We supply schools and clubs with teaching kits, and they ask for a four-wheel Arduino smart car on which pupils can learn self-driving.
The car has to follow lines, find obstacles and obey a handset.

1. Volume is 5,000 cars a year. Works cost is at most 28 euros each, without cells.
2. Size is at most 260 mm long, 185 mm wide and 225 mm high, loose wires included. Mass is at most 1.05 kg with cells.
3. It turns round in a corridor 320 mm wide and reaches 0.5 m/s on a level, dry indoor floor.
4. It follows a dark line 20 mm wide. Nothing but the tyres comes within 5 mm of the floor.
5. Standing still, it measures distances from 5 cm to 3 m, ahead and up to 80 degrees to each side.
6. It obeys a 38 kHz infrared handset and offers at least 150 contact points for pupils' solderless circuits.
7. It runs on AA cells, 9 V nominal, for 1.2 hours at an average of 7.5 W.
8. Pupils program it over USB. A bought UNO board must fit as a spare; its M3 holes lie at (13.97, 2.54), (66.04, 7.62), (66.04, 35.56) and (15.24, 50.8) mm from one corner.
9. A hand-operated stop cuts the drives and leaves the controller running. A stalled wheel must do no damage.
10. Any one wheel withstands 30 N upward, as when a pupil leans on a corner.
11. A teacher can change a wheel or a complete drive in ten minutes with a screwdriver.
12. We mould small plastics and assemble circuit boards. Our presses take parts up to 120 mm across, and final assembly is by hand.

---

**What the corridor and the floor ask**

The corridor decides the steering. With front wheels steered to 30 degrees and a 75 mm wheelbase, the turning radius is 75 / tan 30° = 130 mm. Adding half the car's width gives a circle over 420 mm across. So all four wheels are driven and fixed, and the car turns by running its sides at different speeds.

The price is scrub. With cells the car weighs 0.92 kg, or 9.0 N. At a friction of 0.7, the tyres resist a spin with up to 0.7 × 9.0 × 0.0375 = 0.24 N m. Four wheels on a half track of 69 mm need 0.86 N each, which is 0.028 N m at a 33 mm radius. Each drive gives 0.03 N m lasting and 0.08 N m at stall. A wheelbase as long as the 138 mm track would need 0.052 N m, so the axles stay close together.

**A gearmotor that fits a 75 mm wheelbase**

Each motor lies fore and aft behind its axle. The gearmotor is 70 mm long, which leaves 5 mm between the front drive and the rear one. The 66 mm tyres stand 9 mm apart.

A size 130 motor turns at 9,600 rpm on 6 V. A 9-tooth pinion drives a 24-tooth crown wheel, followed by stages of 12:36, 12:36 and 16:32. That makes 48 to 1 and 200 rpm, or 0.69 m/s unloaded. Every spur pair sums to 48 teeth of module 0.5, so all gears but the motor's pinion stack on two axes 12 mm apart. At stall the last mesh carries 0.08 / 0.008 = 10 N. Over 2.1 mm of face that is about 32 MPa at the tooth root, or 48 MPa on the full 9 V. Acetal yields at about 65 MPa when cool, so repeated stalls are to be tested.

The drive's fixings are symmetrical top to bottom, so it can be turned over and one form serves all four corners. At 20,000 a year, one set of moulds makes the acetal gears and the ABS shells. This is the main choice that serves the cost aim.

A hardened 2 mm axle stiffens the plastic output shaft. With 30 N at the tyre's middle, 15.35 mm outside the bearing, the moment is 460 N mm. If the steel carried all of it, the stress would be 590 MPa, well under the yield of steel at 52 HRC. The steel ends 3 mm outside the bearing, where the acetal shaft carries up to 30 × 12.35 = 370 N mm, or 37 MPa before the notch at its bore's end.

**Wheels and mounts**

The hubs are moulded in ABS with five spokes. They push onto two flats, and two ribs grip the shaft. The natural rubber tyres are pressed with beads 0.8 mm under their seat's radius, so they grip once stretched on.

An aluminium block, sawn and milled from bar, joins each drive to the deck. It is tapped for the two long gearbox bolts, whose heads face the wheel. Pull the wheel and the drive unbolts from outside, with no nuts to hold.

**Two decks instead of one**

On a single deck between the tyres, the pan base, driver, controller and battery holder need 37 + 60 + 53 + 58 = 208 mm in line. The ranger sweeps some 20 mm past the pan base, so at the length limit about 30 mm would remain for plugs, fingers and wire holes. Two decks solve that.

The driver goes below. The controller, its shield, the holder, the breadboard and the ranger go on top. The holder sits at the rear, where its cells offset the long nose.

The deck gap is 40 mm. A plug on the driver's header reaches 28 mm above the lower deck, so the wires have 12 mm in which to bend. A 30 mm standoff would leave 2 mm.

The decks are over 200 mm long, too large for the moulding presses. Both are laser cut from 5 mm acrylic to one outline, which needs no tool. They are 101 mm wide beside the wheels, 6 mm clear of each tyre.

**Seeing the line**

Three reflective sensors hang under the nose on 30 mm standoffs. Their lowest points are 6.3 mm above the floor. The outer eyes sit about 41 mm to each side of the middle one. Over a 20 mm line there is therefore a band, from about 10 to 31 mm of drift, in which no eye sees the line. The pupil's program has to remember which way the car was drifting.

**Looking sideways**

One ultrasonic ranger on a panning micro servo covers the front and both sides; three fixed rangers would leave gaps between them. An upright servo, with the ranger standing on its horn, would put the ranger's middle at least 42 mm above the deck. Here the servo stands upside down. A moulded nylon base clamps the horn to the deck, and the case turns with the ranger 26 mm up.

The base's pocket is 0.2 mm shallower than the horn, so its four M2 bolts nip the horn tight. Two nylon bracket halves squeeze the servo's case with two screws, and cable ties hold the ranger to their arms. The arm tips also carry pivots for a tilt stage that this car doesn't have.

The 30 g head lies within about 38 mm of the pan axis, so its inertia is under 0.03 × 0.038² = 4.3 × 10⁻⁵ kg m². Reaching 500 degrees a second in 0.05 s takes less than 0.008 N m. The servo gives 0.06 N m lasting.

**Power, stop and wires**

Six AA cells feed the controller through a barrel plug. A second pair of wires from that plug feeds the driver. There the current passes a 5 A fuse, the stop switch and a reverse-polarity transistor. The switch lever points left between the decks. It leaves the controller live; pulling the barrel plug turns that off.

The battery leads lie ahead of the driver's fuses, and a short there could burn a pupil. So a 2.5 A slow-blow fuse is soldered to the holder's positive tag before the holder goes on. The car takes 1.6 A in a skid turn, and a stalled servo adds about 0.65 × 5 / 9 = 0.4 A, which makes 2.0 A. Fresh alkaline AA cells have 0.15 to 0.3 ohm each, so six of them drive 5 to 10 A through a short. That is at least twice the fuse's rating, at which it blows within two minutes. Worn cells give less, and then it blows later, or never if the short draws no more than 2.5 A. A blown fuse is changed with a soldering iron.

Each motor has its own bridge, rated 1.2 A, and pulse width holds the motors to 6 V. A resettable fuse for each side holds 1.1 A, against 0.5 to 0.7 A in a turn. One motor stalled at 6 V takes 1.2 A, but through the pulsing bridge that is only 1.2 × 6 / 9 = 0.8 A from the supply, so the fuse doesn't cut it. The pupil's program can't be relied on to limit how long it pushes, nor to keep to 6 V: on the full 9 V a stalled motor takes 1.2 × 9 / 6 = 1.8 A, more than its bridge is rated for. The driver's fuses, transistor and bridges are specified but not drawn.

Sensor and driver wires drop through a 24 mm hole in the upper deck. Motor leads rise through two 12 mm holes at the rear of the lower one, wide enough for their plugs. The ranger's ribbon loops high to leave slack for panning.

**Assembly and service**

1. Gearmotors are built and greased first, each with its mount.
2. They go under the lower deck, followed by the line sensors and the driver.
3. The upper deck arrives with its pan head and is screwed down before the boards and the holder go on. To lift it later, take off the holder first, because it covers the two rear deck screws.
4. Wheels and battery plugs go on last.

Motor plugs face the rear and can be reached with the upper deck in place.

**Check against the brief**

- **Cost:** not costed; to be worked out against 28 euros before release. One drive form, one deck outline and stock standoffs serve it.
- **Size:** met against 260 × 185 × 225 mm. Length is about 235 mm with the ranger at its worst angle and width is 164 mm over the tyres; the battery leads bow out a few millimetres past the right-hand ones. The wire loops reach about 200 mm high.
- **Mass:** met by estimate, 0.92 kg with cells against 1.05 kg.
- **Corridor:** met on geometry. The ranger's farthest point sweeps a circle of 286 mm about the middle of the axles, against 320 mm. The torque, 0.028 of 0.03 N m lasting, rests on an assumed friction, so the turn is to be tested.
- **Speed:** 0.69 m/s unloaded; to be tested on the floor.
- **Line following:** to be tested, with the blind band above. Floor clearance is 6.3 mm as drawn, against 5 mm; if tyre sag and tolerances take over 1.3 mm on test, the sensors need shorter standoffs.
- **Distance:** the ranger's 2 cm to 4 m covers the range. The angle is met to the left and missed to the right, where the infrared receiver masks the view from about 55 degrees. Unplugging the receiver and its three wires from the breadboard clears it, but then the car no longer obeys the handset. Jumpers of a pupil's circuit mask the view as well: their plugs reach 9.5 + 14 = 23.5 mm above the deck, and the ranger's transducers start at about 19 mm. So the breadboard has to move behind the ranger's view with receiver and wires, to a place still to be worked out from which the handset is seen.
- **Handset and contacts:** the 38 kHz receiver is fitted, its range to be tested. The breadboard has 170 points. The receiver's three columns use 15 and its board covers up to four more, which leaves 151. But the turning ranger would strike jumper plugs within about 37 mm of the pan axis, so the 150 are missed until the breadboard moves.
- **Running time:** 7.5 W for 1.2 h is 9 Wh, half the cells' nominal 18 Wh; to be tested.
- **Programming:** met. The controller's USB socket opens to the car's right, above the upper deck.
- **Spare UNO:** partly met. The holes fit, but on a bought board the ten-way socket leaves 0.5 mm too little room for the screw head at (15.24, 50.8), so that screw stays out. Our controller's header rows are the mirror image of an UNO's, so a bought board needs a bought shield with it. Its power jack also lies elsewhere, so the reach of the battery leads is to be tested. Our controller and shield have to be laid out afresh with the UNO's own headers and jack position; the shield's wires and the battery leads then need new runs, and our board too loses that fourth screw.
- **Stop:** met for the wheel drives, as the switch carries all the driver's current. The pan servo, fed by the controller, stays live; whether the stop must cut it too is to be asked of the buyer.
- **Stall:** missed for a long stall of one wheel, since its fuse doesn't trip. How long the motor and its bridge last is to be tested on the first driver board. Each motor needs its own protection between it and its bridge, which cuts a stall but not a turn; its trip time is to be tested from slow running up to the full 9 V. The battery leads have their own fuse at the holder's positive tag. Worn cells may give too little to blow it, so a short can then go on heating them. How warm the cells and leads get before it blows, or if it never does, is to be tested with fresh and worn cells, and so is whether it holds while the car pushes at a wall.
- **30 N on a wheel:** the steel axle holds by calculation; the acetal shaft's notch is to be worked out and the whole corner is to be tested.
- **Ten-minute change:** to be tested.
- **Presses:** met. Every moulded part is under 70 mm across, against 120 mm.

The model that follows still lacks the motors' own protection, the moved breadboard with its receiver and the UNO layout. All three hold up its release, the motors' protection first.

design.py (build123d, millimetres) builds the pieces and their assembly, and ends with product, the parts list, where each made piece names the folder of its shop programs. Its other words: bodies: what moves as one, the first standing still; joins: how the copies of a body hold; joints: a tree, each at 0 in the pose drawn; couples: gears, screws, belts and cables; rolls: how it runs on the floor; cables: drawn only; order: each copy with the way it comes from, and how far; show: about six seconds of the product at work; along: threaded on before the wire is fixed; yearly: how many are made in a year; spec: the ratings, loads, sizes and flows of such a product; drives: what moves each axis; tools: tool points with their payload. Part 1 of 3:

FILE: design.py
"""Four-wheel Arduino smart car. The nose points to -y, +x is the car's left, the origin lies on the floor between the axles."""

import math

from build123d import *


ON_BASE = (Align.CENTER, Align.CENTER, Align.MIN)
HANGING = (Align.CENTER, Align.CENTER, Align.MAX)
CUT = Mode.SUBTRACT
DRAFT, ROOT_R = 1, 0.4  # of mouldings: degrees, and the radius in their inside corners
M3, M3_CORE, M3_CLEAR, M2_CLEAR = 3, 2.5, 3.2, 2.4
TAPPING_D, TAPPING_PILOT, TAPPING_CLEAR = 2.2, 1.75, 2.3
PRESS, BITE = 0.05, 0.2  # on the diameter: interference of plastic hubs, and of a knurl in them
LEAD = 0.3  # the lead-in chamfer of bores, sockets and pegs


def pair(x, y):
    return [(-x, y), (x, y)]


# Wheels
WHEELBASE, TYRE_D, WHEEL_W, WHEEL_X = 75, 66, 25.5, 56.5
AXLE_Z = TYRE_D / 2
RIM_R, BACK_LIP_R, SEAT_R, BARREL_R, LIP_W = 26.8, 26.2, 25.2, 23, 1.5
SPOKES, SPOKE_TIP_W, SPOKE_ROOT_R, SPOKE_FILLET, SPOKE_Z, SPOKE_H, SPOKE_EDGE_R, HUB_WALL = 5, 6, 10.5, 5, 16, 7.5, 0.8, 1.5
DISH_R, DISH_DEPTH, DOME_R = 9, 3.5, 4.5
SOCKET_D, SOCKET_OUT, SOCKET_DEPTH, SOCKET_PLAY, RIB_W, RIB_GRIP = 8.6, 2.2, 8.6, 0.05, 1.2, 0.1  # it slides on the TT shaft, and two ribs that spring it oval hold it with about 30 N
CROWN_DROP, SHOULDER_R = 1, 1.2
TYRE_WALL, SIDEWALL = 2.4, 2.7
BEAD_STRETCH = 0.8  # the beads are moulded so much under their seat's radius
TREAD_ROWS, TREAD_LANES, LANE_PITCH, TREAD_DEPTH, TREAD_EDGE = 30, 6, 4, 0.8, 11.6
BLOCK_W, BLOCK_L, WAVE_H, WAVE_L = 2.8, 5, 0.8, 14  # each row of blocks follows one wave across the tread

# Gearmotor: the output lies on z with the wheel at +z, the motor toward +x
BOX_H, BOX_HALF, BOX_HEAD, BOX_END, BOX_CORNER, BOX_WALL = 22.4, 9.4, 11.2, 26, 4.5, 1.2
POCKET_END, POCKET_FLAT, POCKET_PLAY, NOSE_PLAY = 37.4, 8.7, 0.05, 0.03
BOLT_X, BOLT_PITCH, BOLT_BOSS_R = 20.6, 17.5, 2.5
CASE_SCREWS, CORINGS, HOLE_TAPER = [(23.9, -5), (23.9, 5)], [(24, -8.7), (24, 8.7)], 0.18
PEGS, PEG_D, PEG_H = [(-8.4, -8.4), (-8.4, 8.4)], 1.5, 2.5
TAB, TAB_T, TAB_HOLE = 5, 2.8, 2.4
LUG_X, LUG_L, LUG_W, LUG_H, LUG_WINDOW = 31, 3, 5, 0.8, 1.8
STRAP_W, STRAP_T, STRAP_START, STRAP_BEND, STRAP_HOLE = 12, 0.8, 28.6, 3, 4
MOTOR_D, MOTOR_FLATS, MOTOR_L, MOTOR_NOSE, MOTOR_TAIL, MOTOR_SHAFT_L = 20, 15, 25, (6, 1.6), (10, 2), 9.5  # size 130
MOTOR_TAG = (23, 7.4, 10)  # behind the motor's face, to each side, out from its axis
MOTOR_CAN_L, MOTOR_DENT, SEAM = 20.5, (6.5, 2, 11, 3.5), 0.25  # the dents that hold the magnets: length, width, behind the face, to each side
PIN_D, PIN_L, AXLE_L, PIN_Z, PIN_PRESS, PIN_PLAY = 2, 19, 26, -8.7, 0.02, 0.04  # hardened motor shafts, whose length holds 0.05
GEAR_BORE, GEAR_HUB_D, SHAFT_CORE_D = 2.1, 4.2, 1.2
SHAFT_D, SHAFT_FLATS, SHAFT_TIP = 5.4, 3.7, 18.5  # TT wheel shaft
JOURNAL_D, JOURNAL_TAPER, SHAFT_BORE, SHAFT_BOSS_D, COLLAR_D, COLLAR_Z = 5.6, 0.05, 5.7, 7.4, 7.6, 8.05
# With all play taken up the spur stages open by 0.15, to contact ratios of 1.3; the crown stage keeps 1.2
MODULE, PRESSURE_ANGLE, SHIFT, WHEEL_ADDENDUM, BACKLASH, ROOT_ROUND = 0.5, 20, 0.3, 1.1, 0.08, 0.15
PINION_TEETH, CROWN_TEETH = 9, 24
STAGES = [(12, 36), (12, 36), (16, 32)]  # 48 to 1 with the crown stage
GEAR_CENTRES = MODULE * sum(STAGES[0]) / 2
PINION_L, PINION_FLOOR = 5, 0.8
PINION_X = BOX_END - MOTOR_SHAFT_L - PINION_FLOOR
# Each stack floats 0.3 at most. At its lowest the third wheel is 0.5 over the motor's pinion, and no two wheels come nearer than 0.3
CROWN_Z, CROWN_RING = (-6.8, -4.15, -3.1, -1.85, 0), (5.95, 7.05)  # pinion's end, disc's back, tooth root, tooth tip, hub's end
SECOND_Z = (-6.8, -6.5, -4.8, 2.2, 5.5)  # thrust face, wheel from and to, pinion from and to
THIRD_Z = (0.1, 3.55, 5.05, 7.75)  # hub's end, wheel from and to, pinion's end
OUTPUT_Z, SHAFT_END_Z, PIN_BOSS_Z, THRUST_D, END_PLAY = (5.65, 7.9), -6.9, -6.85, 3.6, 0.15
WEB_RECESS = (11, 1)  # diameter and depth
MOUNT_X, MOUNT_T, MOUNT_Y, MOUNT_H, MOUNT_SCREW_PITCH = 32, 5, (-13, 7), 23, 8  # y from its bolts
MOUNT_PEG_Y, MOUNT_PEG_D, MOUNT_PEG_H, PEG_HOLE, PEG_HOLE_DEPTH = -10.5, 2.9, 2, 3, 2.4  # peg and screws set a wheel's toe within 0.6 degrees
GEARBOX_X = MOUNT_X + MOUNT_T / 2 + BOX_HALF
FLATS_Z = WHEEL_X - SOCKET_OUT - GEARBOX_X

# Standoffs, in stock lengths
STANDOFF_AF, DECK_GAP, SENSOR_DROP, BOARD_LIFT = 5, 40, 30, 10
THREAD_DEPTH, DRILL_DEPTH, MOUTH = 7.5, 9.5, 3.4

# Decks
DECK_T, DECK_HALF, DECK_REAR, DECK_NOSE, DECK_HOLE = 5, 50.5, 88.5, -125, 3.6
NOSE_KNEE, SHOULDER_TIP, NOTCH_Y = (40, -117), (72, -84), -76.5
REAR_R, NOTCH_R, TIP_R = 8, 4, 2
LOWER_Z = AXLE_Z + MOUNT_H / 2
LOWER_TOP = LOWER_Z + DECK_T
UPPER_Z = LOWER_TOP + DECK_GAP
UPPER_TOP = UPPER_Z + DECK_T
DECK_POSTS = pair(35, -75) + pair(11, 80)
MOUNT_HOLES = [(side * MOUNT_X, axle * WHEELBASE / 2 + BOLT_X + k * MOUNT_SCREW_PITCH / 2) for side in (-1, 1) for axle in (-1, 1) for k in (-1, 1)]
PEG_HOLES = [(side * MOUNT_X, axle * WHEELBASE / 2 + BOLT_X + MOUNT_PEG_Y) for side in (-1, 1) for axle in (-1, 1)]
RIBBON_HOLE, RIBBON_HOLE_D = (0, -62), 24
SENSOR_WIRE_HOLE, SENSOR_WIRE_HOLE_D = (0, -44), 16
MOTOR_WIRE_HOLES, MOTOR_WIRE_HOLE_D = pair(15, 68), 12  # a motor's plug passes
LOWER_SPARES = pair(11.5, -115) + pair(46, -86.5) + pair(43, -51) + pair(43, 49) + pair(40, 57.5) + pair(43, 66.5)
UPPER_SPARES = pair(46.5, -101) + pair(43.5, -32.5) + pair(44, 5) + pair(36, 5)

# Boards. Headers have the 2.54 mm pitch and 0.64 mm square pins
PITCH, PIN_W, PIN_OUT, STRIP_H, SOCKET_H, PLUG_H, PCB_T, THIN_PCB_T = 2.54, 0.64, 6, 2.5, 8.5, 14, 1.6, 1.2
SQUARE, PIN_TAIL = (-PIN_W / 2, PIN_W / 2), 1.2
PIN_GRIP, CRIMP_Z, WIRE_D = 0.6, 6.4, 1.3  # between a contact's springs; where a wire ends in its plug
HOUSING_W, HOUSING_EDGE, LANCE_W, LANCE_Z = 2.44, 0.25, 1.3, (3.5, 5.5, 9)  # a single housing, and the window and lance that keep its contact
UNO_AT, UNO_L, UNO_W = (-37.5, -37.5), 68.6, 53.3
UNO_POSTS = [(13.97, 2.54), (66.04, 7.62), (66.04, 35.56), (15.24, 50.8)]  # UNO hole pattern
# Middle and ways of each row: the UNO R3 pattern in mirror image, with the digital rows in front, beside the USB socket
HIGH_ROW, LOW_ROW, POWER_ROW, ANALOG_ROW = ((30.23, 2.54), 10), ((54.61, 2.54), 8), ((36.83, 50.8), 8), ((57.15, 50.8), 6)
UNO_ROWS, ICSP_AT = [HIGH_ROW, LOW_ROW, POWER_ROW, ANALOG_ROW], (63.63, 25.4)
SHIELD_ROWS = [((x + left_out * PITCH / 2, y), ways - left_out) for ((x, y), ways), left_out in zip(UNO_ROWS, (2, 0, 2, 0))]  # its pins leave out the four that came with R3
SHIELD_SOCKETS = [((x, y + math.copysign(PITCH, UNO_W / 2 - y)), ways) for (x, y), ways in SHIELD_ROWS]  # one pitch inboard of its pins
USB_AT, USB_SIZE, JACK_AT, JACK_SIZE, JACK_AXIS, RESET_AT = (-6, 16.2), (16.3, 12, 10.6), (-2, 45.7), (14, 9, 10.6), 6.3, (5.5, 4)
USB_LEGS, USB_LEG_D, JACK_LEGS, JACK_SLOT = [(10.34, -6.02), (10.34, 6.02)], 2.33, [(13.7, 0, 90), (7.7, 0, 90), (10.7, -4.7, 0)], (3, 1)  # the sockets' own patterns
PLUG_PIN = (5.5, 2.1, 9.5)  # DC plug 5.5 x 2.1
SHIELD_X, SHIELD_Y, SHIELD_HOLE = (1.7, 66), (0.8, 57.8), (15.2, 4.7)
LATCH_SIZE, LATCH_PITCH, LATCH_Y, REAR_LATCH_X = (11.4, 10.2, 5.8), 10.8, 8.6, 22
DIGITAL_BLOCKS, ANALOG_BLOCK, DIGITAL_COLUMNS, ANALOG_COLUMNS = [(28.5, 24), (52, 24)], (27, 40), 7, 6
DRIVER_AT, DRIVER_W, DRIVER_L = (0, 22.5), 59, 60
DRIVER_POSTS = pair(25.5, -26) + pair(25.5, 26)
# Keyed two-way connectors: pitch, square pin, the socket's width, thickness, depth and floor, and the plug's length
JST_XH, JST_VH = (2.5, 0.64, 7.4, 5.9, 7, 1.9, 7.8), (3.96, 1.14, 7.9, 8.5, 11, 3.2, 13)
XH_REACH, VH_REACH, VH_HOLE = 9.2, 13.4, 1.7  # from a side-entry header's pins to its mouth, and the hole for the larger pins
SHROUD, KEY_W, MOTOR_SOCKET_X = 0.6, 1.2, (8.8, 17.3)
DRIVER_HEADER, DRIVER_WAYS = (0, -25.5), 7
SWITCH_AT, SWITCH_SIZE, SWITCH_PITCH, SWITCH_REACH, SWITCH_HOLE, SWITCH_BUSH, SWITCH_LEVER = (14.6, -15), (8.9, 12.7, 7.4), 4.7, 12.7, 1.85, (6.1, 7.1), (2.9, 10.6)  # angled miniature toggle
SENSOR_POSTS = [(-45.5, -100.5, -33), (0, -115.5, 0), (45.5, -100.5, 33)]  # x, y and turn
SENSOR_W, SENSOR_L, SENSOR_END, SENSOR_EYE_Y, SENSOR_HOLE_Y, TRIMMER_Y, SENSOR_HEADER_Y = 11.5, 44, 4, 7.4, 14, 20.5, 38
EYE_HOLES = [(2.5, (0, -1.9)), (2.5, (0, 1.9)), (1, (-4.65, -2.45))]  # for the TCRT5000's two clips and its peg
RECEIVER_W, RECEIVER_H, RECEIVER_HOLES, RECEIVER_HOLE_D, RECEIVER_HEADER_Y, RECEIVER_EYE_Y = 15, 18.5, pair(5, 15.8), 2.2, 2, 9
BREADBOARD_AT, BREADBOARD_TURN, BREADBOARD_SIZE, BREADBOARD_GAP = (-42.8, -98), -6, (46, 35, 9.5), 3.81
BREADBOARD_COLUMNS, CLIP_SIZE, CLIP_Z = 17, (1.6, 12.2, 6.5), 1.2
RECEIVER_COLUMN, RECEIVER_REACH = -PITCH, 6.4

# Battery holder for six IEC R6 (AA) cells, 14.5 x 50.5, left empty
HOLDER_Y, HOLDER_SIZE, HOLDER_WALL, CELL_PITCH, CELL_D, CELL_Z, HOLDER_POST_X = 58.5, (92, 58, 15), 1.3, 15.1, 14.6, 9.6, 38.5
CELL_X = [(k - 2.5) * CELL_PITCH for k in range(6)]
FUSE_D, FUSE_X, FUSE_TILT = 3, (2.5, 10.5), 45  # the battery fuse in its sleeve: where it starts and ends from the positive tag, and its rise toward +x

# Pan head: heights from the upper deck's top
PAN_Y, PAN_TURN, PAN_RANGE = -105, -30, 90
BASE_SIZE, BASE_RIB, BASE_BOLTS = (33, 37, 3), 1.2, pair(13.5, -15.5) + pair(13.5, 15.5)
HORN_T, HORN_HUB_D, HORN_H, HORN_ARMS, HORN_ACCESS_D = 1.5, 7, 5.3, (13.5, 8.5), 6
FIT, HORN_NIP = 0.2, 0.2  # play round the horn and the servo's ears; the base stands so far off the deck, on the horn
SPLINE_D, SPLINE_TEETH, SPLINE_Z = 4.8, 20, 2.8
SERVO_W, SERVO_Y, SERVO_Z, SERVO_EAR_Y, SERVO_EAR_Z = 11.8, (-5.9, 16.6), (5.8, 9.8, 32.5), (-10.6, 21.3), (14.1, 16.6)  # 9 g micro servo
SERVO_SEAMS = (17.5, 28)
ARM_X, ARM_T, BRACKET_WALL, CLAMP_GAP, SHUT_OFF = 15.3, 2.2, 1.8, 0.6, 3
CHEEK_Y, CHEEK_Z, JAW_H, SHELF_Z, SHELF_END = (-12.6, 28), 11.5, 6.4, (22, 23.8), 21.5
ARM_KNEE, ARM_HEEL = (-4, 43), (23.5, 23)
ARM_TIP = [(-23.5, 47.5), (-26.5, 46.5), (-27.5, 43), (-25.5, 38.5)]  # from the arm's top, down its faceted nose
PIVOT_AT, PIVOT_BOSS, PIVOT_PIN, PIVOT_HOLE, RIM_H, RIM_W, RIM_END = (-22.8, 43), (5, 1.6), (3.6, 3), 2, 1.7, 1.2, -6.5  # for a tilt stage, which the car doesn't carry
FRONT_BOSS, FRONT_BOSS_R, REAR_BOSS, SCREW_BOSS_R, SCREW_SEAT = (-9.6, 29), 3.5, (24.4, sum(SERVO_EAR_Z) / 2), 2.4, 8.5
TIE_SLOT_AT, TIE_SLOT = (-11.2, 37), (5, 2)
RANGER_AT, RANGER_LEAN, RANGER_SIZE, CAN_D, CAN_H, CAN_PITCH, RANGER_PIN_Y, RANGER_PIN_Z, RANGER_JOINT_Z = (-19.5, 26.2), 5, (45, 20), 16, 12, 26, 3.6, 9.3, 8
TIE_W, TIE_T, TIE_HEAD, TIE_TAIL, TIE_TAIL_AT, TIE_TAIL_DROOP = 2.5, 0.9, (4.2, 3, 3.6), 10, (15.8, 4.8, -7.6), 12
# A tie's middle line in the ranger's coordinates, and the way its width points: through the arm, down its outside, under the board, round the can and back over the board
TIE_RUN = [(13.8, 7.1, 11.6, 110), (16.3, 7.4, 11.2, 90), (17.9, 7.4, 10.4, 90), (18.3, 7.4, 7.5, 90), (18.5, 7.3, 3, 90), (18.3, 7, -1.3, 90), (17.7, 6.6, -3.9, 95), (15.9, 5.5, -5.6, 110),
           (14.2, 4.1, -7.7, 130), (12.4, 2.2, -10.1, 150), (10.9, 0.2, -10.5, 155), (9.4, -1.7, -9, 135), (7.2, -2.8, -6.4, 105), (5.4, -2.8, -3.6, 95), (4.5, -2.5, 0, 100), (4.7, -2.1, 3.6, 125),
           (5.4, -1.7, 7.2, 155), (6.2, -0.5, 10, 165), (7.2, 1.7, 10.7, 155), (9.2, 4.2, 11.3, 140), (11.7, 6.2, 11.7, 125)]


def polar(r, degrees):
    return r * math.cos(math.radians(degrees)), r * math.sin(math.radians(degrees))


def shifted(points, by):
    return [(x + by[0], y + by[1]) for x, y in points]


def corners_near(sketch, points):
    return [sketch.vertices().sort_by_distance((*p, 0))[0] for p in points]


def span(x, y, z):
    """A block between two x, two y and two z."""
    return Solid.make_box(*(abs(b - a) for a, b in (x, y, z)), Plane((min(x), min(y), min(z))))


def rod(d, z0, z1, at=(0, 0), end_d=None):
    """A cylinder along z, or a cone that ends at end_d."""
    plane, radii = Plane((*at, min(z0, z1)), x_dir=(1, 0, 0)), (d / 2, (end_d or d) / 2)[::1 if z1 > z0 else -1]
    return Solid.make_cone(*radii, abs(z1 - z0), plane) if end_d else Solid.make_cylinder(d / 2, abs(z1 - z0), plane)


def lead_in(d, z, way, at=(0, 0)):
    """The chamfer at the mouth of a bore that runs that way from z."""
    return rod(d + 2 * LEAD, z, z + way * LEAD, at, d)


def bore(d, mouth, end, at=(0, 0)):
    return [rod(d, mouth, end, at), lead_in(d, mouth, math.copysign(1, end - mouth), at)]


def drafted(d, length):
    """The diameter that d has after so much draft."""
    return d + 2 * length * math.tan(math.radians(DRAFT))


def rounded_floor(pocket, toward):
    """A pocket's core with the edges of its far face rounded."""
    return pocket.fillet(ROOT_R, pocket.faces().filter_by(GeomType.PLANE).group_by(Axis((0, 0, 0), toward))[-1].edges())


# ---------------------------------------------------------------- chassis


def deck_outline():
    mirrored = lambda p: (-p[0], p[1])
    with BuildSketch() as outline:
        with BuildLine():
            nose = ThreePointArc(mirrored(NOSE_KNEE), (0, DECK_NOSE), NOSE_KNEE)
            TangentArc(NOSE_KNEE, SHOULDER_TIP, tangent=nose % 1)
            TangentArc(mirrored(NOSE_KNEE), mirrored(SHOULDER_TIP), tangent=-(nose % 0))
            Polyline(SHOULDER_TIP, (DECK_HALF, NOTCH_Y), (DECK_HALF, DECK_REAR), (-DECK_HALF, DECK_REAR), (-DECK_HALF, NOTCH_Y), mirrored(SHOULDER_TIP))
        make_face()
        for corner, radius in (((DECK_HALF, DECK_REAR), REAR_R), ((DECK_HALF, NOTCH_Y), NOTCH_R), (SHOULDER_TIP, TIP_R)):
            fillet(corners_near(outline, pair(*corner)), radius)
    return outline.sketch


PAN_HOLES = shifted(BASE_BOLTS, (0, PAN_Y))
DRIVER_HOLES = shifted(DRIVER_POSTS, DRIVER_AT)
UNO_HOLES = shifted(UNO_POSTS, UNO_AT)
HOLDER_HOLES = pair(HOLDER_POST_X, HOLDER_Y)
SENSOR_HOLES = [(x, y) for x, y, _ in SENSOR_POSTS]


def drilled(d, mouth, end, at):
    """A blind hole with the drill's point."""
    return [rod(d, mouth, end, at), rod(d, end, end + math.copysign(0.3 * d, end - mouth), at, 0.01)]


def deck(holes, blind=()):
    with BuildPart() as part:
        extrude(deck_outline(), amount=DECK_T, dir=(0, 0, 1))
        for d, places in holes + [(M2_CLEAR, PAN_HOLES)]:
            with Locations(*places):
                Cylinder(d / 2, DECK_T, align=ON_BASE, mode=CUT)
        for at in blind:
            add(drilled(PEG_HOLE, 0, PEG_HOLE_DEPTH, at), mode=CUT)
    return part.part


def make_lower_deck():
    screws = DECK_POSTS + DRIVER_HOLES + SENSOR_HOLES + LOWER_SPARES
    return deck([(DECK_HOLE, screws), (M3_CLEAR, MOUNT_HOLES), (SENSOR_WIRE_HOLE_D, [SENSOR_WIRE_HOLE]), (MOTOR_WIRE_HOLE_D, MOTOR_WIRE_HOLES)], PEG_HOLES)


def make_upper_deck():
    screws = DECK_POSTS + UNO_HOLES + HOLDER_HOLES + UPPER_SPARES
    return deck([(DECK_HOLE, screws), (RIBBON_HOLE_D, [RIBBON_HOLE]), (HORN_ACCESS_D, [(0, PAN_Y)])])


def blind_thread(z, way, at=(0, 0)):
    """An M3 hole from the face at z, with its drilled end."""
    return [rod(M3, z, z + way * THREAD_DEPTH, at), *drilled(M3_CORE, z, z + way * DRILL_DEPTH, at)]


def standoff(length):
    with BuildPart() as part:
        with BuildSketch():
            RegularPolygon(STANDOFF_AF / 2, 6, major_radius=False)
        extrude(amount=length)
        for z, way in ((0, 1), (length, -1)):
            add(blind_thread(z, way) if length > 2 * DRILL_DEPTH else rod(M3, 0, length), mode=CUT)
            add(rod(MOUTH, z, z + way * (MOUTH - M3) / 2, end_d=M3), mode=CUT)
    return part.part


def make_deck_standoff():
    return standoff(DECK_GAP)


def make_sensor_standoff():
    return standoff(SENSOR_DROP)


def make_board_standoff():
    return standoff(BOARD_LIFT)


def make_motor_mount():
    """Tapped across for the gearbox's two bolts, and from above for two screws; its peg stands in the deck's underside."""
    with BuildPart() as part:
        with Locations((0, MOUNT_Y[0], 0)):
            Box(MOUNT_T, MOUNT_Y[1] - MOUNT_Y[0], MOUNT_H, align=(Align.CENTER, Align.MIN, Align.CENTER))
        with Locations((0, MOUNT_PEG_Y, MOUNT_H / 2)):
            Cylinder(MOUNT_PEG_D / 2, MOUNT_PEG_H, align=ON_BASE)
        chamfer(part.faces().sort_by(Axis.Z)[-1].edges(), LEAD)
        with Locations((0, 0, -BOLT_PITCH / 2), (0, 0, BOLT_PITCH / 2)):
            Cylinder(M3 / 2, MOUNT_T, rotation=(0, 90, 0), mode=CUT)
        for side in (-1, 1):
            add(blind_thread(MOUNT_H / 2, -1, (0, side * MOUNT_SCREW_PITCH / 2)), mode=CUT)
    return part.part


# ---------------------------------------------------------------- wheel


def flatted(d, flats):
    with BuildSketch() as section:
        Circle(d / 2)
        Rectangle(2 * d, flats, mode=Mode.INTERSECT)
    return section.sketch


def spoke_star(inset, reach):
    """The five spokes, one of them along +y, inset from their outer skin."""
    step, half = 360 / SPOKES, SPOKE_TIP_W / 2 - inset
    roots = [polar(SPOKE_ROOT_R - inset * 1.4, 90 + step * (k + 0.5)) for k in range(SPOKES)]
    points = []
    for k, root in enumerate(roots):
        points += [Vector(reach, way * half).rotate(Axis.Z, 90 + step * k) for way in (-1, 1)] + [Vector(root)]
    with BuildSketch() as star:
        Polygon(*points, align=None)
        fillet(corners_near(star, roots), SPOKE_FILLET + inset)
    return star.sketch


def make_wheel_hub():
    face, floor = SPOKE_Z + SPOKE_H, SPOKE_Z + SPOKE_H - DISH_DEPTH
    with BuildPart() as part:
        extrude(Plane.XY.offset(SPOKE_Z) * spoke_star(0, BARREL_R + 1.2), amount=SPOKE_H)
        draft(part.faces().filter_by(Plane.XY, reverse=True), Plane.XY.offset(SPOKE_Z), 3)
        fillet(part.faces().sort_by(Axis.Z)[-1].edges(), SPOKE_EDGE_R)
        extrude(Plane.XY.offset(SPOKE_Z) * spoke_star(HUB_WALL, BARREL_R - 0.5), amount=SPOKE_H - HUB_WALL, taper=3, mode=CUT)
        add(rod(2 * (DISH_R + 0.8), face - 0.5, floor - HUB_WALL, end_d=2 * DISH_R - 1))
        add(rod(2 * DISH_R, face, floor, end_d=2 * DISH_R - 3), mode=CUT)
        with BuildSketch(Plane.XZ) as rim:
            Polygon((BARREL_R + 0.6, 0), (BACK_LIP_R, 0), (BACK_LIP_R, LIP_W), (SEAT_R, LIP_W), (SEAT_R, WHEEL_W - LIP_W), (RIM_R, WHEEL_W - LIP_W),
                    (RIM_R, WHEEL_W), (BARREL_R + 0.2, WHEEL_W), (BARREL_R, SPOKE_Z), align=None)
            fillet(corners_near(rim, [(RIM_R, WHEEL_W), (BARREL_R, WHEEL_W)]), 0.8)
        revolve(axis=Axis.Z)
        with BuildSketch(Plane.XZ):  # socket and centre dome
            with BuildLine():
                Polyline((0, face - 1), (0, -SOCKET_OUT), (SOCKET_D / 2 - 0.2, -SOCKET_OUT), (DOME_R, floor))
                TangentArc((0, face - 1), (DOME_R, floor), tangent=(1, 0))
            make_face()
        revolve(axis=Axis.Z)
        with BuildSketch(Plane.XY.offset(floor - 1)):  # ribs behind the spokes
            with PolarLocations(SOCKET_D / 2 + 1, SPOKES, 90):
                Rectangle(4.5, 1.4)
        extrude(amount=-SPOKE_Z, taper=0.6)
        socket = (SHAFT_D + SOCKET_PLAY, SHAFT_FLATS + SOCKET_PLAY)
        extrude(Plane.XY.offset(-SOCKET_OUT) * flatted(*socket), amount=SOCKET_DEPTH, mode=CUT)
        loft([Plane.XY.offset(z - SOCKET_OUT) * flatted(*(size + 2 * (LEAD - z) for size in socket)) for z in (0, LEAD)], mode=CUT)
        with BuildSketch(Plane.XY.offset(1 - SOCKET_OUT)):  # the ribs that keep the wheel on
            Rectangle(SHAFT_D + 2 * LEAD, RIB_W)
            Circle((SHAFT_D - RIB_GRIP) / 2, mode=CUT)
        extrude(amount=SOCKET_DEPTH - 1)
        add(rod(SHAFT_FLATS - 0.1, 0, floor + 0.8, end_d=SHAFT_FLATS - 0.6), mode=CUT)
    return part.part


def tyre_section():
    """Half a section, radius along x: a hollow casing, with a floor under each lane of blocks, whose beads are stretched over the rim, between its lips."""
    r, bead, edge, inside = TYRE_D / 2 - TREAD_DEPTH, SEAT_R - BEAD_STRETCH, WHEEL_W / 2, TYRE_D / 2 - TYRE_WALL
    lanes = [-edge, *[(k - TREAD_LANES / 2) * LANE_PITCH for k in range(1, TREAD_LANES)], edge]
    with BuildSketch() as section:
        with BuildLine():
            Polyline(*[(r - CROWN_DROP * (z / edge) ** 2, z) for z in lanes])
            for s in (-1, 1):
                Polyline((r - CROWN_DROP, s * edge), (RIM_R + 0.1, s * edge), (RIM_R + 0.1, s * (edge - LIP_W)), (bead, s * (edge - LIP_W)),
                         (bead, s * (edge - LIP_W - 2)), (RIM_R + 1, s * (edge - SIDEWALL)), (inside - CROWN_DROP / 2, s * (edge - SIDEWALL)))
            ThreePointArc((inside - CROWN_DROP / 2, SIDEWALL - edge), (inside, 0), (inside - CROWN_DROP / 2, edge - SIDEWALL))
        make_face()
        fillet(corners_near(section, [(r, -edge), (r, edge)]), SHOULDER_R)
    return section.sketch


def tread_row():
    """One row of blocks laid flat, with y across the tread: their ends curve with the wave, and the outer two run on to the shoulders."""
    wave = lambda y: -WAVE_H * math.sin(2 * math.pi * y / WAVE_L)
    lanes = [[(k - (TREAD_LANES - 1) / 2) * LANE_PITCH + s * BLOCK_W / 2 for s in (-1, 1)] for k in range(TREAD_LANES)]
    lanes[0][0], lanes[-1][1] = -TREAD_EDGE, TREAD_EDGE
    with BuildSketch() as blocks:
        for start, end in lanes:
            with BuildLine():
                ends = [ThreePointArc(*[(wave(y) + s * BLOCK_L / 2, y) for y in (start, (start + end) / 2, end)]) for s in (-1, 1)]
                for t in (0, 1):
                    Line(ends[0] @ t, ends[1] @ t)
            make_face()
    return blocks.sketch


def make_tyre():
    r, edge = TYRE_D / 2, WHEEL_W / 2
    foot = r - CROWN_DROP - TREAD_DEPTH - 0.5
    with BuildPart() as blocks:
        with BuildSketch(Plane.XZ):
            with BuildLine():
                ThreePointArc((r - CROWN_DROP, -edge), (r, 0), (r - CROWN_DROP, edge))
                Polyline((r - CROWN_DROP, edge), (foot, edge), (foot, -edge), (r - CROWN_DROP, -edge))
            make_face()
        revolve(axis=Axis.Z)
        extrude(Plane.YZ.offset(foot - 1) * tread_row(), amount=r, dir=(1, 0, 0), mode=Mode.INTERSECT)
    with BuildPart() as part:
        revolve(Plane.XZ * tyre_section(), axis=Axis.Z)
        with PolarLocations(0, TREAD_ROWS, 180 / TREAD_ROWS):
            add(blocks.part)
    return part.part


# ---------------------------------------------------------------- gearmotor


def along_x(x):
    """A plane across the motor's axis, with the can's flats toward z."""
    return Plane((x, 0, 0), x_dir=(0, 1, 0), z_dir=(1, 0, 0))


def shell_outline(inset, end):
    with BuildSketch() as outline:
        with Locations((inset - BOX_HEAD, 0)):
            Rectangle(end + BOX_HEAD - inset, BOX_H - 2 * inset, align=(Align.MIN, Align.CENTER))
        fillet(outline.vertices().group_by(Axis.X)[0], BOX_CORNER - inset)
    return outline.sketch


BOLTS = [(BOLT_X, -BOLT_PITCH / 2), (BOLT_X, BOLT_PITCH / 2)]


def motor_room(way, length=MOTOR_L, taper=0.6):
    """The half of the motor's pocket in one shell; its ends lean for draft."""
    with BuildPart() as room:
        extrude(along_x(BOX_END - 1) * flatted(MOTOR_D + 2 * POCKET_PLAY, MOTOR_FLATS + 2 * POCKET_PLAY), amount=length + 2)
        with BuildSketch():
            with Locations((BOX_END - 0.07, 0)):
                Rectangle(length, 2 * BOX_H, align=(Align.MIN, Align.CENTER))
        extrude(amount=BOX_HALF, dir=(0, 0, way), taper=taper, mode=Mode.INTERSECT)
    return room.part


def shell(way):
    """What both gearbox shells share, on the side of the parting that way points to."""
    room, up = BOX_HALF - BOX_WALL, (0, 0, way)
    with BuildPart() as hollow:
        add(rounded_floor(extrude(shell_outline(BOX_WALL, BOX_END - BOX_WALL), amount=room, dir=up, taper=DRAFT, mode=Mode.PRIVATE), up))
        for places, d in ((BOLTS, 2 * BOLT_BOSS_R), (CASE_SCREWS, 4), (CORINGS, 4.4), (PEGS, 3.6)):
            add([rod(d, 0, way * room, at, drafted(d, room)) for at in places], mode=CUT)
    with BuildPart() as pocket:
        extrude(along_x(BOX_END - 1) * flatted(BOX_H - 0.1, 2 * POCKET_FLAT), amount=POCKET_END - BOX_END + 2)
        with BuildSketch():
            Rectangle(2 * POCKET_END, 2 * BOX_H)
        extrude(amount=BOX_HALF, dir=up, taper=DRAFT, mode=Mode.INTERSECT)
    with BuildPart() as part:
        extrude(shell_outline(0, BOX_END), amount=BOX_HALF, dir=up, taper=DRAFT)
        add(pocket.part)
        add(span((-BOX_HEAD - TAB, -BOX_HEAD + 0.5), (-TAB / 2, TAB / 2), (0, way * TAB_T / 2)))
        with BuildSketch(Plane.XZ):  # the strap's lug, with a ramp
            Polygon(*[(x, way * z) for x, z in ((LUG_X, POCKET_FLAT), (LUG_X + LUG_L, POCKET_FLAT), (LUG_X + 1, POCKET_FLAT + LUG_H), (LUG_X, POCKET_FLAT + LUG_H))][::way], align=None)
        extrude(amount=LUG_W / 2, both=True)
        add(rod(SHAFT_BOSS_D, way * room, way * (BOX_HALF + 0.6)))
        add(hollow.part, mode=CUT)
        add([motor_room(way), span((LUG_X - LUG_WINDOW, LUG_X), (-LUG_W / 2, LUG_W / 2), (0, way * BOX_HALF))], mode=CUT)
        add(along_x(BOX_END) * rod(MOTOR_NOSE[0] + 2 * NOSE_PLAY, 0, -4.5), mode=CUT)
        add([*bore(SHAFT_BORE, way * room, way * 2 * BOX_HALF), rod(TAB_HOLE, 0, way * BOX_HALF, (-BOX_HEAD - TAB / 2, 0))], mode=CUT)
        add([rod(d + HOLE_TAPER, 0, way * BOX_HALF, at, d) for places, d in ((BOLTS, M3_CLEAR), (CORINGS, 1.7)) for at in places], mode=CUT)
    return part.part


def make_outer_shell():
    """The shell on the wheel's side: the screw heads, the peg holes and the nub that holds the gear pin."""
    pin = (GEAR_CENTRES, 0)
    with BuildPart() as part:
        add(shell(1))
        add(rod(GEAR_HUB_D, THIRD_Z[3] + END_PLAY, PIN_Z + PIN_L + 1, pin))
        add(bore(PIN_D + PIN_PLAY, THIRD_Z[3] + END_PLAY, PIN_Z + PIN_L + 0.3, pin), mode=CUT)
        add([rod(TAPPING_CLEAR + HOLE_TAPER, 0, BOX_HALF, at, TAPPING_CLEAR) for at in CASE_SCREWS] + [rod(PEG_D + 0.15, 0, BOX_HALF - BOX_WALL, at, PEG_D) for at in PEGS], mode=CUT)
    return part.part


def make_inner_shell():
    """The shell on the mount's side: the pegs, the screws' pilot holes and the boss in which the gear pin is pressed home."""
    pin = (GEAR_CENTRES, 0)
    with BuildPart() as part:
        add(shell(-1))
        add(rod(GEAR_HUB_D, BOX_WALL - BOX_HALF - 0.5, PIN_BOSS_Z, pin))
        add([rod(PEG_D, 0, PEG_H - 0.3, at) for at in PEGS] + [rod(PEG_D, PEG_H - 0.3, PEG_H, at, PEG_D - 0.6) for at in PEGS])
        add(bore(PIN_D - PIN_PRESS, PIN_BOSS_Z, PIN_Z, pin) + [rod(TAPPING_PILOT + HOLE_TAPER / 2, 0, -BOX_HALF, at, TAPPING_PILOT - HOLE_TAPER / 2) for at in CASE_SCREWS], mode=CUT)
    return part.part


def involute(teeth, shift, turn=0):
    """A spur gear's outline, with a tooth on +x, then turned by that share of a pitch."""
    pitch = MODULE * teeth / 2
    base, tip, root = pitch * math.cos(math.radians(PRESSURE_ANGLE)), pitch + MODULE * ((1 if shift > 0 else WHEEL_ADDENDUM) + shift), pitch - MODULE * (1.25 - shift)
    unwound = lambda r: math.degrees(math.tan(math.acos(base / r)) - math.acos(base / r))
    thickness = MODULE * (math.pi / 2 + 2 * shift * math.tan(math.radians(PRESSURE_ANGLE))) - BACKLASH / 2
    half = lambda r: math.degrees(thickness / 2 / pitch) + unwound(pitch) - unwound(max(r, base))
    foot = root + ROOT_ROUND
    flank = (foot, (max(foot, base) + tip) / 2 - 0.1, tip)
    with BuildSketch() as outline:
        with BuildLine():
            for k in range(teeth):
                middle = 360 / teeth * (k + turn)
                ThreePointArc(*[polar(r, middle - half(r)) for r in flank])
                Line(polar(tip, middle - half(tip)), polar(tip, middle + half(tip)))
                falling = ThreePointArc(*[polar(r, middle + half(r)) for r in flank[::-1]])
                TangentArc(falling @ 1, polar(foot, middle + 360 / teeth - half(foot)), tangent=falling % 1)
        make_face()
    return outline.sketch


def toothed(teeth, shift, z0, z1, turn=0):
    return extrude(Plane.XY.offset(z0) * involute(teeth, shift, turn), amount=z1 - z0, dir=(0, 0, 1), mode=Mode.PRIVATE)


def make_motor_pinion():
    """Pressed on until the shaft meets the floor of its bore."""
    with BuildPart() as part:
        extrude(involute(PINION_TEETH, SHIFT, -PINION_TEETH / 4), amount=PINION_L)
        add(bore(PIN_D - PRESS, PINION_L, PINION_FLOOR), mode=CUT)
    return part.part


def crown_flanks(radius, tip_w, root_w):
    return Plane.YZ.offset(radius) * Face(Wire.make_polygon([(-root_w / 2, CROWN_Z[2] - 0.1), (root_w / 2, CROWN_Z[2] - 0.1), (tip_w / 2, CROWN_Z[3]), (-tip_w / 2, CROWN_Z[3])]))


def make_crown_gear():
    """Turns the drive through 90 degrees. Its teeth grow more pointed toward the rim, as a face gear's do."""
    end, back, root, _, hub = CROWN_Z
    with BuildPart() as tooth:
        loft([crown_flanks(CROWN_RING[0], 0.35, 0.8), crown_flanks(CROWN_RING[1] - 0.1, 0.2, 1)])
    with BuildPart() as part:
        add([rod(2 * CROWN_RING[1], back, root), rod(GEAR_HUB_D, root, hub)])
        fillet(part.edges().filter_by(GeomType.CIRCLE).filter_by_position(Axis.Z, root, root).sort_by(SortBy.RADIUS)[0], ROOT_R)
        add(toothed(STAGES[0][0], SHIFT, end, back, 0.5))
        with PolarLocations(0, CROWN_TEETH, 180 / CROWN_TEETH):
            add(tooth.part)
        add(bore(GEAR_BORE, end, hub), mode=CUT)
    return part.part


def make_second_gear():
    """Runs free on the output's axle."""
    thrust, start, end, neck, top = SECOND_Z
    with BuildPart() as part:
        add([rod(GEAR_HUB_D, thrust, start), toothed(STAGES[0][1], -SHIFT, start, end)])
        add([rod(MODULE * (STAGES[1][0] + 4), end, neck, end_d=MODULE * (STAGES[1][0] + 3)), toothed(STAGES[1][0], SHIFT, neck, top)])
        add(bore(GEAR_BORE, thrust, top), mode=CUT)
    return part.part


def make_third_gear():
    hub, start, end, top = THIRD_Z
    with BuildPart() as part:
        add([rod(GEAR_HUB_D, hub, start), toothed(STAGES[1][1], -SHIFT, start, end, 0.5), toothed(STAGES[2][0], SHIFT, end, top, 0.5)])
        add(bore(GEAR_BORE, hub, top), mode=CUT)
    return part.part


def make_output_gear():
    """One moulding with the wheel's shaft, so that the two flats carry the torque. The axle stops on the step in its bore."""
    start, end = OUTPUT_Z
    with BuildPart() as part:
        add([toothed(STAGES[2][1], -SHIFT, start, end), rod(COLLAR_D, end, COLLAR_Z), rod(JOURNAL_D, COLLAR_Z, FLATS_Z, end_d=JOURNAL_D - JOURNAL_TAPER)])
        extrude(Plane.XY.offset(FLATS_Z) * flatted(SHAFT_D, SHAFT_FLATS), amount=SHAFT_TIP - FLATS_Z)
        chamfer(part.faces().sort_by(Axis.Z)[-1].edges(), LEAD)
        with BuildSketch(Plane.XY.offset(start)):
            Circle(WEB_RECESS[0] / 2)
            Circle(THRUST_D / 2, mode=CUT)
        add(rounded_floor(extrude(amount=WEB_RECESS[1], taper=15, mode=Mode.PRIVATE), (0, 0, 1)), mode=CUT)
        add([*bore(PIN_D - PRESS, start, AXLE_L / 2), rod(SHAFT_CORE_D, start, SHAFT_TIP)], mode=CUT)
    return part.part


def make_shaft_end():
    """The inboard journal of the output. It carries no torque, and its collar keeps it in the shell."""
    with BuildPart() as part:
        extrude(Plane.XY.offset(-SHAFT_TIP) * flatted(SHAFT_D, SHAFT_FLATS), amount=SHAFT_TIP - FLATS_Z)
        chamfer(part.faces().sort_by(Axis.Z)[0].edges(), LEAD)
        add([rod(COLLAR_D, SHAFT_END_Z, -COLLAR_Z), rod(JOURNAL_D, -COLLAR_Z, -FLATS_Z, end_d=JOURNAL_D - JOURNAL_TAPER)])
        add([*bore(PIN_D - PRESS, SHAFT_END_Z, -AXLE_L / 2), rod(SHAFT_CORE_D, SHAFT_END_Z, -SHAFT_TIP)], mode=CUT)
    return part.part


STRAP_END = BOX_END + MOTOR_L + MOTOR_TAIL[1]
STRAP_WINDOW = (LUG_L + 0.6, LUG_W + 0.6)


def make_motor_strap():
    with BuildPart() as part:
        with BuildSketch(Plane.XZ) as section:
            for grow, mode in ((STRAP_T, Mode.ADD), (0, CUT)):
                with Locations((STRAP_END + grow, 0)):
                    RectangleRounded(2 * MOTOR_L, 2 * (POCKET_FLAT + grow), STRAP_BEND + grow, align=(Align.MAX, Align.CENTER), mode=mode)
            Rectangle(2 * STRAP_START, BOX_H, mode=CUT)
        extrude(amount=STRAP_W / 2, both=True)
        with Locations((LUG_X + STRAP_WINDOW[0] / 2, 0, 0)):
            Box(*STRAP_WINDOW, BOX_H, mode=CUT)
        add(along_x(STRAP_END - 1) * rod(STRAP_HOLE, 0, 3), mode=CUT)
    return part.part


def make_motor():
    """Size 130, its face on z = 0 and its shaft along +z; two solder tags stand out of the end cap."""
    behind, aside, out = MOTOR_TAG
    with BuildPart() as part:
        extrude(flatted(MOTOR_D, MOTOR_FLATS), amount=-MOTOR_L)
        fillet(part.faces().filter_by(Axis.Z).edges(), 0.8)
        with BuildSketch(Plane.XY.offset(-MOTOR_CAN_L)):  # the seam of can and end cap
            Circle(MOTOR_D)
            add(flatted(MOTOR_D - 2 * SEAM, MOTOR_FLATS - 2 * SEAM), mode=CUT)
        extrude(amount=-SEAM, mode=CUT)
        with BuildSketch(*[Plane.XZ.offset(s * MOTOR_FLATS / 2) for s in (-1, 1)]):
            with Locations(*pair(MOTOR_DENT[3], -MOTOR_DENT[2])):
                SlotOverall(*MOTOR_DENT[:2], rotation=90)
        extrude(amount=2 * SEAM, both=True, mode=CUT)
        add([rod(MOTOR_NOSE[0], 0, MOTOR_NOSE[1]), rod(MOTOR_TAIL[0], -MOTOR_L, -MOTOR_L - MOTOR_TAIL[1])])
        add([span((s * aside - 0.2, s * aside + 0.2), (0, out), (-behind - 1, -behind + 1)) for s in (-1, 1)])
        Cylinder(PIN_D / 2 + 0.03, 3 * MOTOR_L, mode=CUT)
    return part.part


def make_motor_shaft():
    with BuildPart() as part:
        add(rod(PIN_D, -MOTOR_L - MOTOR_TAIL[1] - 0.6, MOTOR_SHAFT_L))
        chamfer(part.faces().sort_by(Axis.Z)[-1].edges(), LEAD)
        with BuildSketch(Plane.XY.offset(MOTOR_SHAFT_L - 0.5)):  # a straight knurl under the pinion
            with PolarLocations((PIN_D - PRESS + BITE) / 2, 8):
                Polygon((0, 0), (-0.15, 0.15), (-0.15, -0.15), align=None)
        extrude(amount=1 + PINION_FLOOR - PINION_L)
    return part.part


# ---------------------------------------------------------------- pan head


def horn_cross(play):
    with BuildSketch() as cross:
        Circle(HORN_HUB_D / 2 + 1 + play)
        SlotOverall(2 * (HORN_ARMS[0] + play), 4.5 + 2 * play, rotation=90)
        SlotOverall(2 * (HORN_ARMS[1] + play), 4 + 2 * play)
    return cross.sketch


def make_pan_base():
    """Clamps the servo's horn to the deck, in a pocket that keeps it from turning."""
    with BuildPart() as part:
        with BuildSketch():
            RectangleRounded(*BASE_SIZE[:2], 2)
        extrude(amount=BASE_SIZE[2], taper=DRAFT)
        fillet(part.faces().sort_by(Axis.Z)[-1].edges(), 0.5)
        extrude(horn_cross(FIT / 2), amount=HORN_T - HORN_NIP, mode=CUT)
        with BuildSketch() as coring:  # cored from below to an even wall
            RectangleRounded(BASE_SIZE[0] - 2 * BASE_RIB, BASE_SIZE[1] - 2 * BASE_RIB, 1)
            add(horn_cross(BASE_RIB), mode=CUT)
            with Locations(*BASE_BOLTS):
                Circle(M2_CLEAR / 2 + BASE_RIB + 0.1, mode=CUT)
            fillet(coring.vertices(), 0.6)
        add(rounded_floor(extrude(amount=HORN_T, mode=Mode.PRIVATE), (0, 0, 1)), mode=CUT)
        add([rod(HORN_HUB_D + 2 * FIT, 0, BASE_SIZE[2])] + [rod(M2_CLEAR, 0, BASE_SIZE[2], at) for at in BASE_BOLTS], mode=CUT)
    return part.part


def spline():
    points = [polar(SPLINE_D / 2 - 0.25 * (k % 2), 180 / SPLINE_TEETH * k) for k in range(2 * SPLINE_TEETH)]
    return Face(Wire.make_polygon(points))


def make_servo_horn():
    with BuildPart() as part:
        extrude(horn_cross(0), amount=HORN_T)
        Cylinder(HORN_HUB_D / 2, HORN_H, align=ON_BASE)
        extrude(Plane.XY.offset(SPLINE_Z) * spline(), amount=HORN_H, mode=CUT)
        add([rod(4.6, 0, SPLINE_Z - 1), rod(TAPPING_CLEAR, 0, SPLINE_Z)], mode=CUT)
    return part.part


def make_servo_output():
    with BuildPart() as part:
        extrude(Plane.XY.offset(SPLINE_Z) * spline(), amount=SERVO_Z[0] - SPLINE_Z)
        add(rod(SPLINE_D, SERVO_Z[0], SERVO_Z[1] + 2))
        add(rod(2, SPLINE_Z, SPLINE_Z + 6), mode=CUT)
    return part.part


def make_servo_case():
    """It stands on its head: the output is held, and the case turns."""
    dome, shoulder, top = SERVO_Z
    across = (-SERVO_W / 2, SERVO_W / 2)
    with BuildPart() as part:
        add(span(across, SERVO_Y, (shoulder, top)))
        fillet(part.edges().filter_by(Axis.Z), 0.8)
        with BuildSketch(*[Plane.XY.offset(z) for z in SERVO_SEAMS]):  # the seams of its two covers
            with Locations((0, sum(SERVO_Y) / 2)):
                Rectangle(2 * SERVO_W, 4 * SERVO_W)
                RectangleRounded(SERVO_W - 2 * SEAM, SERVO_Y[1] - SERVO_Y[0] - 2 * SEAM, 0.6, mode=CUT)
        extrude(amount=SEAM, mode=CUT)
        add([span(across, SERVO_EAR_Y, SERVO_EAR_Z), rod(SERVO_W - 0.2, dome, shoulder), rod(5.4, dome, shoulder, (0, 6))])
        add([rod(2, *SERVO_EAR_Z, (0, y)) for y in (SERVO_EAR_Y[0] + 2.2, SERVO_EAR_Y[1] - 2.2)], mode=CUT)
        add([rod(2.4, top, top - 0.6, (s * (SERVO_W / 2 - 1.7), y)) for s in (-1, 1) for y in (SERVO_Y[0] + 1.7, SERVO_Y[1] - 1.7)], mode=CUT)
        add(rod(SPLINE_D + 0.1, dome, shoulder + 2.05), mode=CUT)
    return part.part


RANGER_PLACE = Pos(0, *RANGER_AT) * Rot(-RANGER_LEAN, 0, 0)


def on_ranger(y, z):
    point = (RANGER_PLACE * Pos(0, y, z)).position
    return point.Y, point.Z


def across(d, x0, x1, at, end_d=None):
    """A cylinder or cone along x."""
    return Plane.YZ * rod(d, x0, x1, at, end_d)


def under_shelf(x):
    """The height of the shelf's underside, which slopes as the mould's halves shut."""
    return SHELF_Z[0] - (ARM_X - x) * math.tan(math.radians(SHUT_OFF))

def bracket_half(screw_hole):
    """The half at +x: a cheek whose jaws take the servo's ears, a shelf, and on it the arm that backs the ranger."""
    side, split, outside = SERVO_W / 2, CLAMP_GAP / 2, ARM_X + ARM_T
    ear_z, (front, rear) = sum(SERVO_EAR_Z) / 2, CHEEK_Y
    seat_top = on_ranger(PCB_T, RANGER_SIZE[1] / 2 + 1.2)
    seat_foot = (seat_top[0] - (seat_top[1] - SHELF_Z[0]) * math.tan(math.radians(RANGER_LEAN)), SHELF_Z[0])
    with BuildPart() as part:
        with BuildSketch(Plane.YZ.offset(ARM_X)):
            Polygon(seat_foot, (ARM_HEEL[0], SHELF_Z[0]), ARM_HEEL, ARM_KNEE, *ARM_TIP, seat_top, align=None)
            with Locations(TIE_SLOT_AT):
                RectangleRounded(*TIE_SLOT, ROOT_R, mode=CUT)
        extrude(amount=ARM_T, dir=(1, 0, 0))
        with BuildSketch(Plane.XY.offset(CHEEK_Z)):
            Polygon((side, front + 0.2), (ARM_X, front), (ARM_X, SHELF_END), (side, SHELF_END - 0.2), align=None)
        strip = extrude(amount=SHELF_Z[1], dir=(0, 0, 1), mode=Mode.PRIVATE)
        with BuildSketch(Plane.XZ):  # the shelf
            Polygon((side, under_shelf(side)), (ARM_X, SHELF_Z[0]), (ARM_X, SHELF_Z[1]), (side, SHELF_Z[1] - 0.2), align=None)
        add(extrude(amount=rear, both=True, mode=Mode.PRIVATE) & strip)
        with BuildSketch(Plane.YZ.offset(side)) as cheek:
            Polygon((front + 0.2, CHEEK_Z), (rear, CHEEK_Z), (rear, 2 * ear_z - CHEEK_Z), (SHELF_END - 0.2, 2 * ear_z - CHEEK_Z), (SHELF_END - 0.2, SHELF_Z[0]), (front + 0.2, SHELF_Z[0]), align=None)
            fillet(cheek.vertices().group_by(Axis.X)[-1], 1.5)
        extrude(amount=BRACKET_WALL, dir=(1, 0, 0))
        for outer, inner in ((front + 0.5, SERVO_Y[0] - FIT), (rear - 0.8, SERVO_Y[1] + FIT)):
            with BuildSketch(Plane.YZ.offset(side)):  # the jaws
                with Locations(((outer + inner) / 2, ear_z)):
                    Rectangle(abs(outer - inner), JAW_H)
                with Locations((sum(SERVO_EAR_Y) / 2, ear_z)):
                    Rectangle(SERVO_EAR_Y[1] - SERVO_EAR_Y[0] + 2 * FIT, SERVO_EAR_Z[1] - SERVO_EAR_Z[0] + FIT, mode=CUT)
            extrude(amount=split - side, taper=DRAFT / 2)
        add([across(2 * FRONT_BOSS_R - 0.1, side + 0.3, ARM_X, FRONT_BOSS, 2 * FRONT_BOSS_R + 0.1), across(2 * SCREW_BOSS_R, split, side + 0.5, FRONT_BOSS, drafted(2 * SCREW_BOSS_R, side))])
        add(across(2 * SCREW_BOSS_R, side + BRACKET_WALL, SCREW_SEAT, REAR_BOSS))
        add(across(4.5, SCREW_SEAT, outside, FRONT_BOSS, 4.7), mode=CUT)
        add([across(screw_hole, 0, ARM_X, at, screw_hole + 0.3) for at in (FRONT_BOSS, REAR_BOSS)], mode=CUT)
    return part.part


def make_left_bracket():
    """Its arm has a boss on the inside, and on the outside a rim round the pocket for a horn."""
    top, under = ARM_TIP[0], ARM_TIP[-1]
    slope = (ARM_KNEE[1] - top[1]) / (ARM_KNEE[0] - top[0])
    with BuildPart() as part:
        add(bracket_half(TAPPING_CLEAR))
        with BuildSketch(Plane.YZ.offset(ARM_X + ARM_T)):
            outline = Polygon((RIM_END, top[1] + slope * (RIM_END - top[0])), *ARM_TIP, (RIM_END, under[1] + 1), align=None, mode=Mode.PRIVATE)
            offset(outline, -0.2, kind=Kind.INTERSECTION)
            offset(outline, -0.2 - RIM_W, kind=Kind.INTERSECTION, mode=CUT)
        extrude(amount=RIM_H, dir=(1, 0, 0))
        add(across(PIVOT_BOSS[0], ARM_X - PIVOT_BOSS[1], ARM_X, PIVOT_AT))
        add([across(PIVOT_HOLE, ARM_X, ARM_X + depth, PIVOT_AT, drafted(PIVOT_HOLE, abs(depth))) for depth in (ARM_T, -PIVOT_BOSS[1])], mode=CUT)
    return part.part


def make_right_bracket():
    """Its arm has a pivot pin on the outside."""
    outside = ARM_X + ARM_T
    with BuildPart() as half:
        add(bracket_half(TAPPING_PILOT - HOLE_TAPER / 2))
        add(across(PIVOT_PIN[0], outside, outside + PIVOT_PIN[1], PIVOT_AT, drafted(PIVOT_PIN[0], -PIVOT_PIN[1])))
    with BuildPart() as part:
        add(mirror(half.part, Plane.YZ, mode=Mode.PRIVATE))
    return part.part


def facing(y=0):
    """A plane on the ranger's face, with z out of it."""
    return Plane((0, y, 0), x_dir=(1, 0, 0), z_dir=(0, -1, 0))


def make_ranger_board():
    width, height = RANGER_SIZE
    with BuildPart() as part:
        with BuildSketch(facing()):
            Rectangle(width, height)
            with GridLocations(width - 4, height - 3.5, 2, 2):
                Circle(1, mode=CUT)
        extrude(amount=-PCB_T)
        add(span((-4.3, 4.3), (PCB_T, PCB_T + 1.5), (-3, 1)))
    return part.part


def make_ranger_can():
    with BuildPart() as part:
        with BuildSketch(Plane.XZ) as section:
            Polygon((0, 0), (CAN_D / 2, 0), (CAN_D / 2, CAN_H), (CAN_D / 2 - 1.4, CAN_H), (CAN_D / 2 - 1.4, CAN_H - 6), (3.6, CAN_H - 6), (3.6, CAN_H - 3), (0, CAN_H - 4.5), align=None)
            fillet(corners_near(section, [(CAN_D / 2, CAN_H)]), 0.7)
        revolve(axis=Axis.Z)
    return part.part


def make_ranger_crystal():
    with BuildPart() as part:
        with BuildSketch():
            SlotOverall(10.4, 4.2)
        extrude(amount=3.5)
        fillet(part.faces().sort_by(Axis.Z)[-1].edges(), 0.5)
    return part.part


def make_ranger_header():
    with BuildPart() as part:
        add(span((-2 * PITCH, 2 * PITCH), (PCB_T - RANGER_PIN_Y, PITCH / 2), (-STRIP_H, 0)))
        with GridLocations(PITCH, 0, 4, 1):
            Box(PIN_W, PIN_W, PIN_OUT, align=ON_BASE)
    return part.part


def make_ranger_joint():
    """The soldered end of a header pin, on the board's face."""
    with BuildPart() as part:
        add([rod(1.8, 0, 0.8, end_d=0.7), rod(0.7, 0.8, 1.4)])
    return part.part


def cable_tie(head):
    """The tie at +x, drawn tight round a can, the ranger's board and an arm, whose edges bite into it. Its head sits before that point of the run."""
    points, widths = [Vector(p[:3]) for p in TIE_RUN], [Vector(polar(1, p[3])) for p in TIE_RUN]
    station = lambda at, way, width: Plane(at, x_dir=way.cross(width).cross(way), z_dir=way)
    sections = [station(at, (after - at).normalized() + (at - before).normalized(), width) for before, at, after, width in zip(points[-1:] + points, points, points[1:] + points, widths)]
    with BuildPart() as part:
        loft([plane * Face.make_rect(TIE_W, TIE_T) for plane in sections[head:] + sections[:head]])
        with Locations(station((points[head] + points[head - 1]) / 2, points[head] - points[head - 1], widths[head]).location * Pos(0, TIE_HEAD[1] / 2 - TIE_T, 0)):
            Box(*TIE_HEAD)
        add([make_ranger_board(), facing() * rod(CAN_D + 0.04, 0, CAN_H, (CAN_PITCH / 2, 0))], mode=CUT)
        add(RANGER_PLACE.inverse() * span((ARM_X, ARM_X + ARM_T), (CHEEK_Y[0] - 3, 0), (SHELF_Z[0], TIE_SLOT_AT[1] - TIE_SLOT[1] / 2)), mode=CUT)
    return part.part


def make_left_cable_tie():
    """Its head lies inside the arm, cut flush."""
    return cable_tie(0)


def make_right_cable_tie():
    """Its head lies under the arm, and the stub of its tail stands out beside the board."""
    with BuildPart() as tie:
        add(cable_tie(8))
        with Locations(Pos(TIE_TAIL_AT) * Rot(0, TIE_TAIL_DROOP, 0)):
            Box(TIE_TAIL, TIE_W, TIE_T, align=(Align.MIN, Align.CENTER, Align.CENTER))
    with BuildPart() as part:
        add(mirror(tie.part, Plane.YZ, mode=Mode.PRIVATE))
    return part.part


# ---------------------------------------------------------------- boards and what stands on them


def board(x, y, thickness, corner, holes):
    with BuildPart() as part:
        with BuildSketch():
            with Locations((sum(x) / 2, sum(y) / 2)):
                RectangleRounded(x[1] - x[0], y[1] - y[0], corner)
            for d, at in holes:
                with Locations(at):
                    Circle(d / 2, mode=CUT)
        extrude(amount=thickness)
    return part.part


def row(at, count):
    return [(at[0] + (k - (count - 1) / 2) * PITCH, at[1]) for k in range(count)]


def three_rows(at, columns):
    """The pins of one of the shield's headers: signal in front, 5 V in the middle, ground behind."""
    return [pin for line in (-1, 0, 1) for pin in row((at[0], at[1] + line * PITCH), columns)]


RECEIVER_PINS = row((0, RECEIVER_HEADER_Y), 3)
CLIPS = [at for side in (-1, 1) for at in row((0, side * (BREADBOARD_GAP + 2 * PITCH)), BREADBOARD_COLUMNS)]
SWITCH_PINS = [(0, k * SWITCH_PITCH) for k in (1, 0, -1)] + [(SWITCH_REACH, s * PITCH) for s in (-1, 1)]
BATTERY_PINS = pair(JST_VH[0] / 2, DRIVER_L / 2 - VH_REACH)
STACK_PINS = [pin for at, ways in SHIELD_ROWS for pin in row(at, ways)]
SHIELD_PINS = [pin for at in DIGITAL_BLOCKS for pin in three_rows(at, DIGITAL_COLUMNS)] + three_rows(ANALOG_BLOCK, ANALOG_COLUMNS)
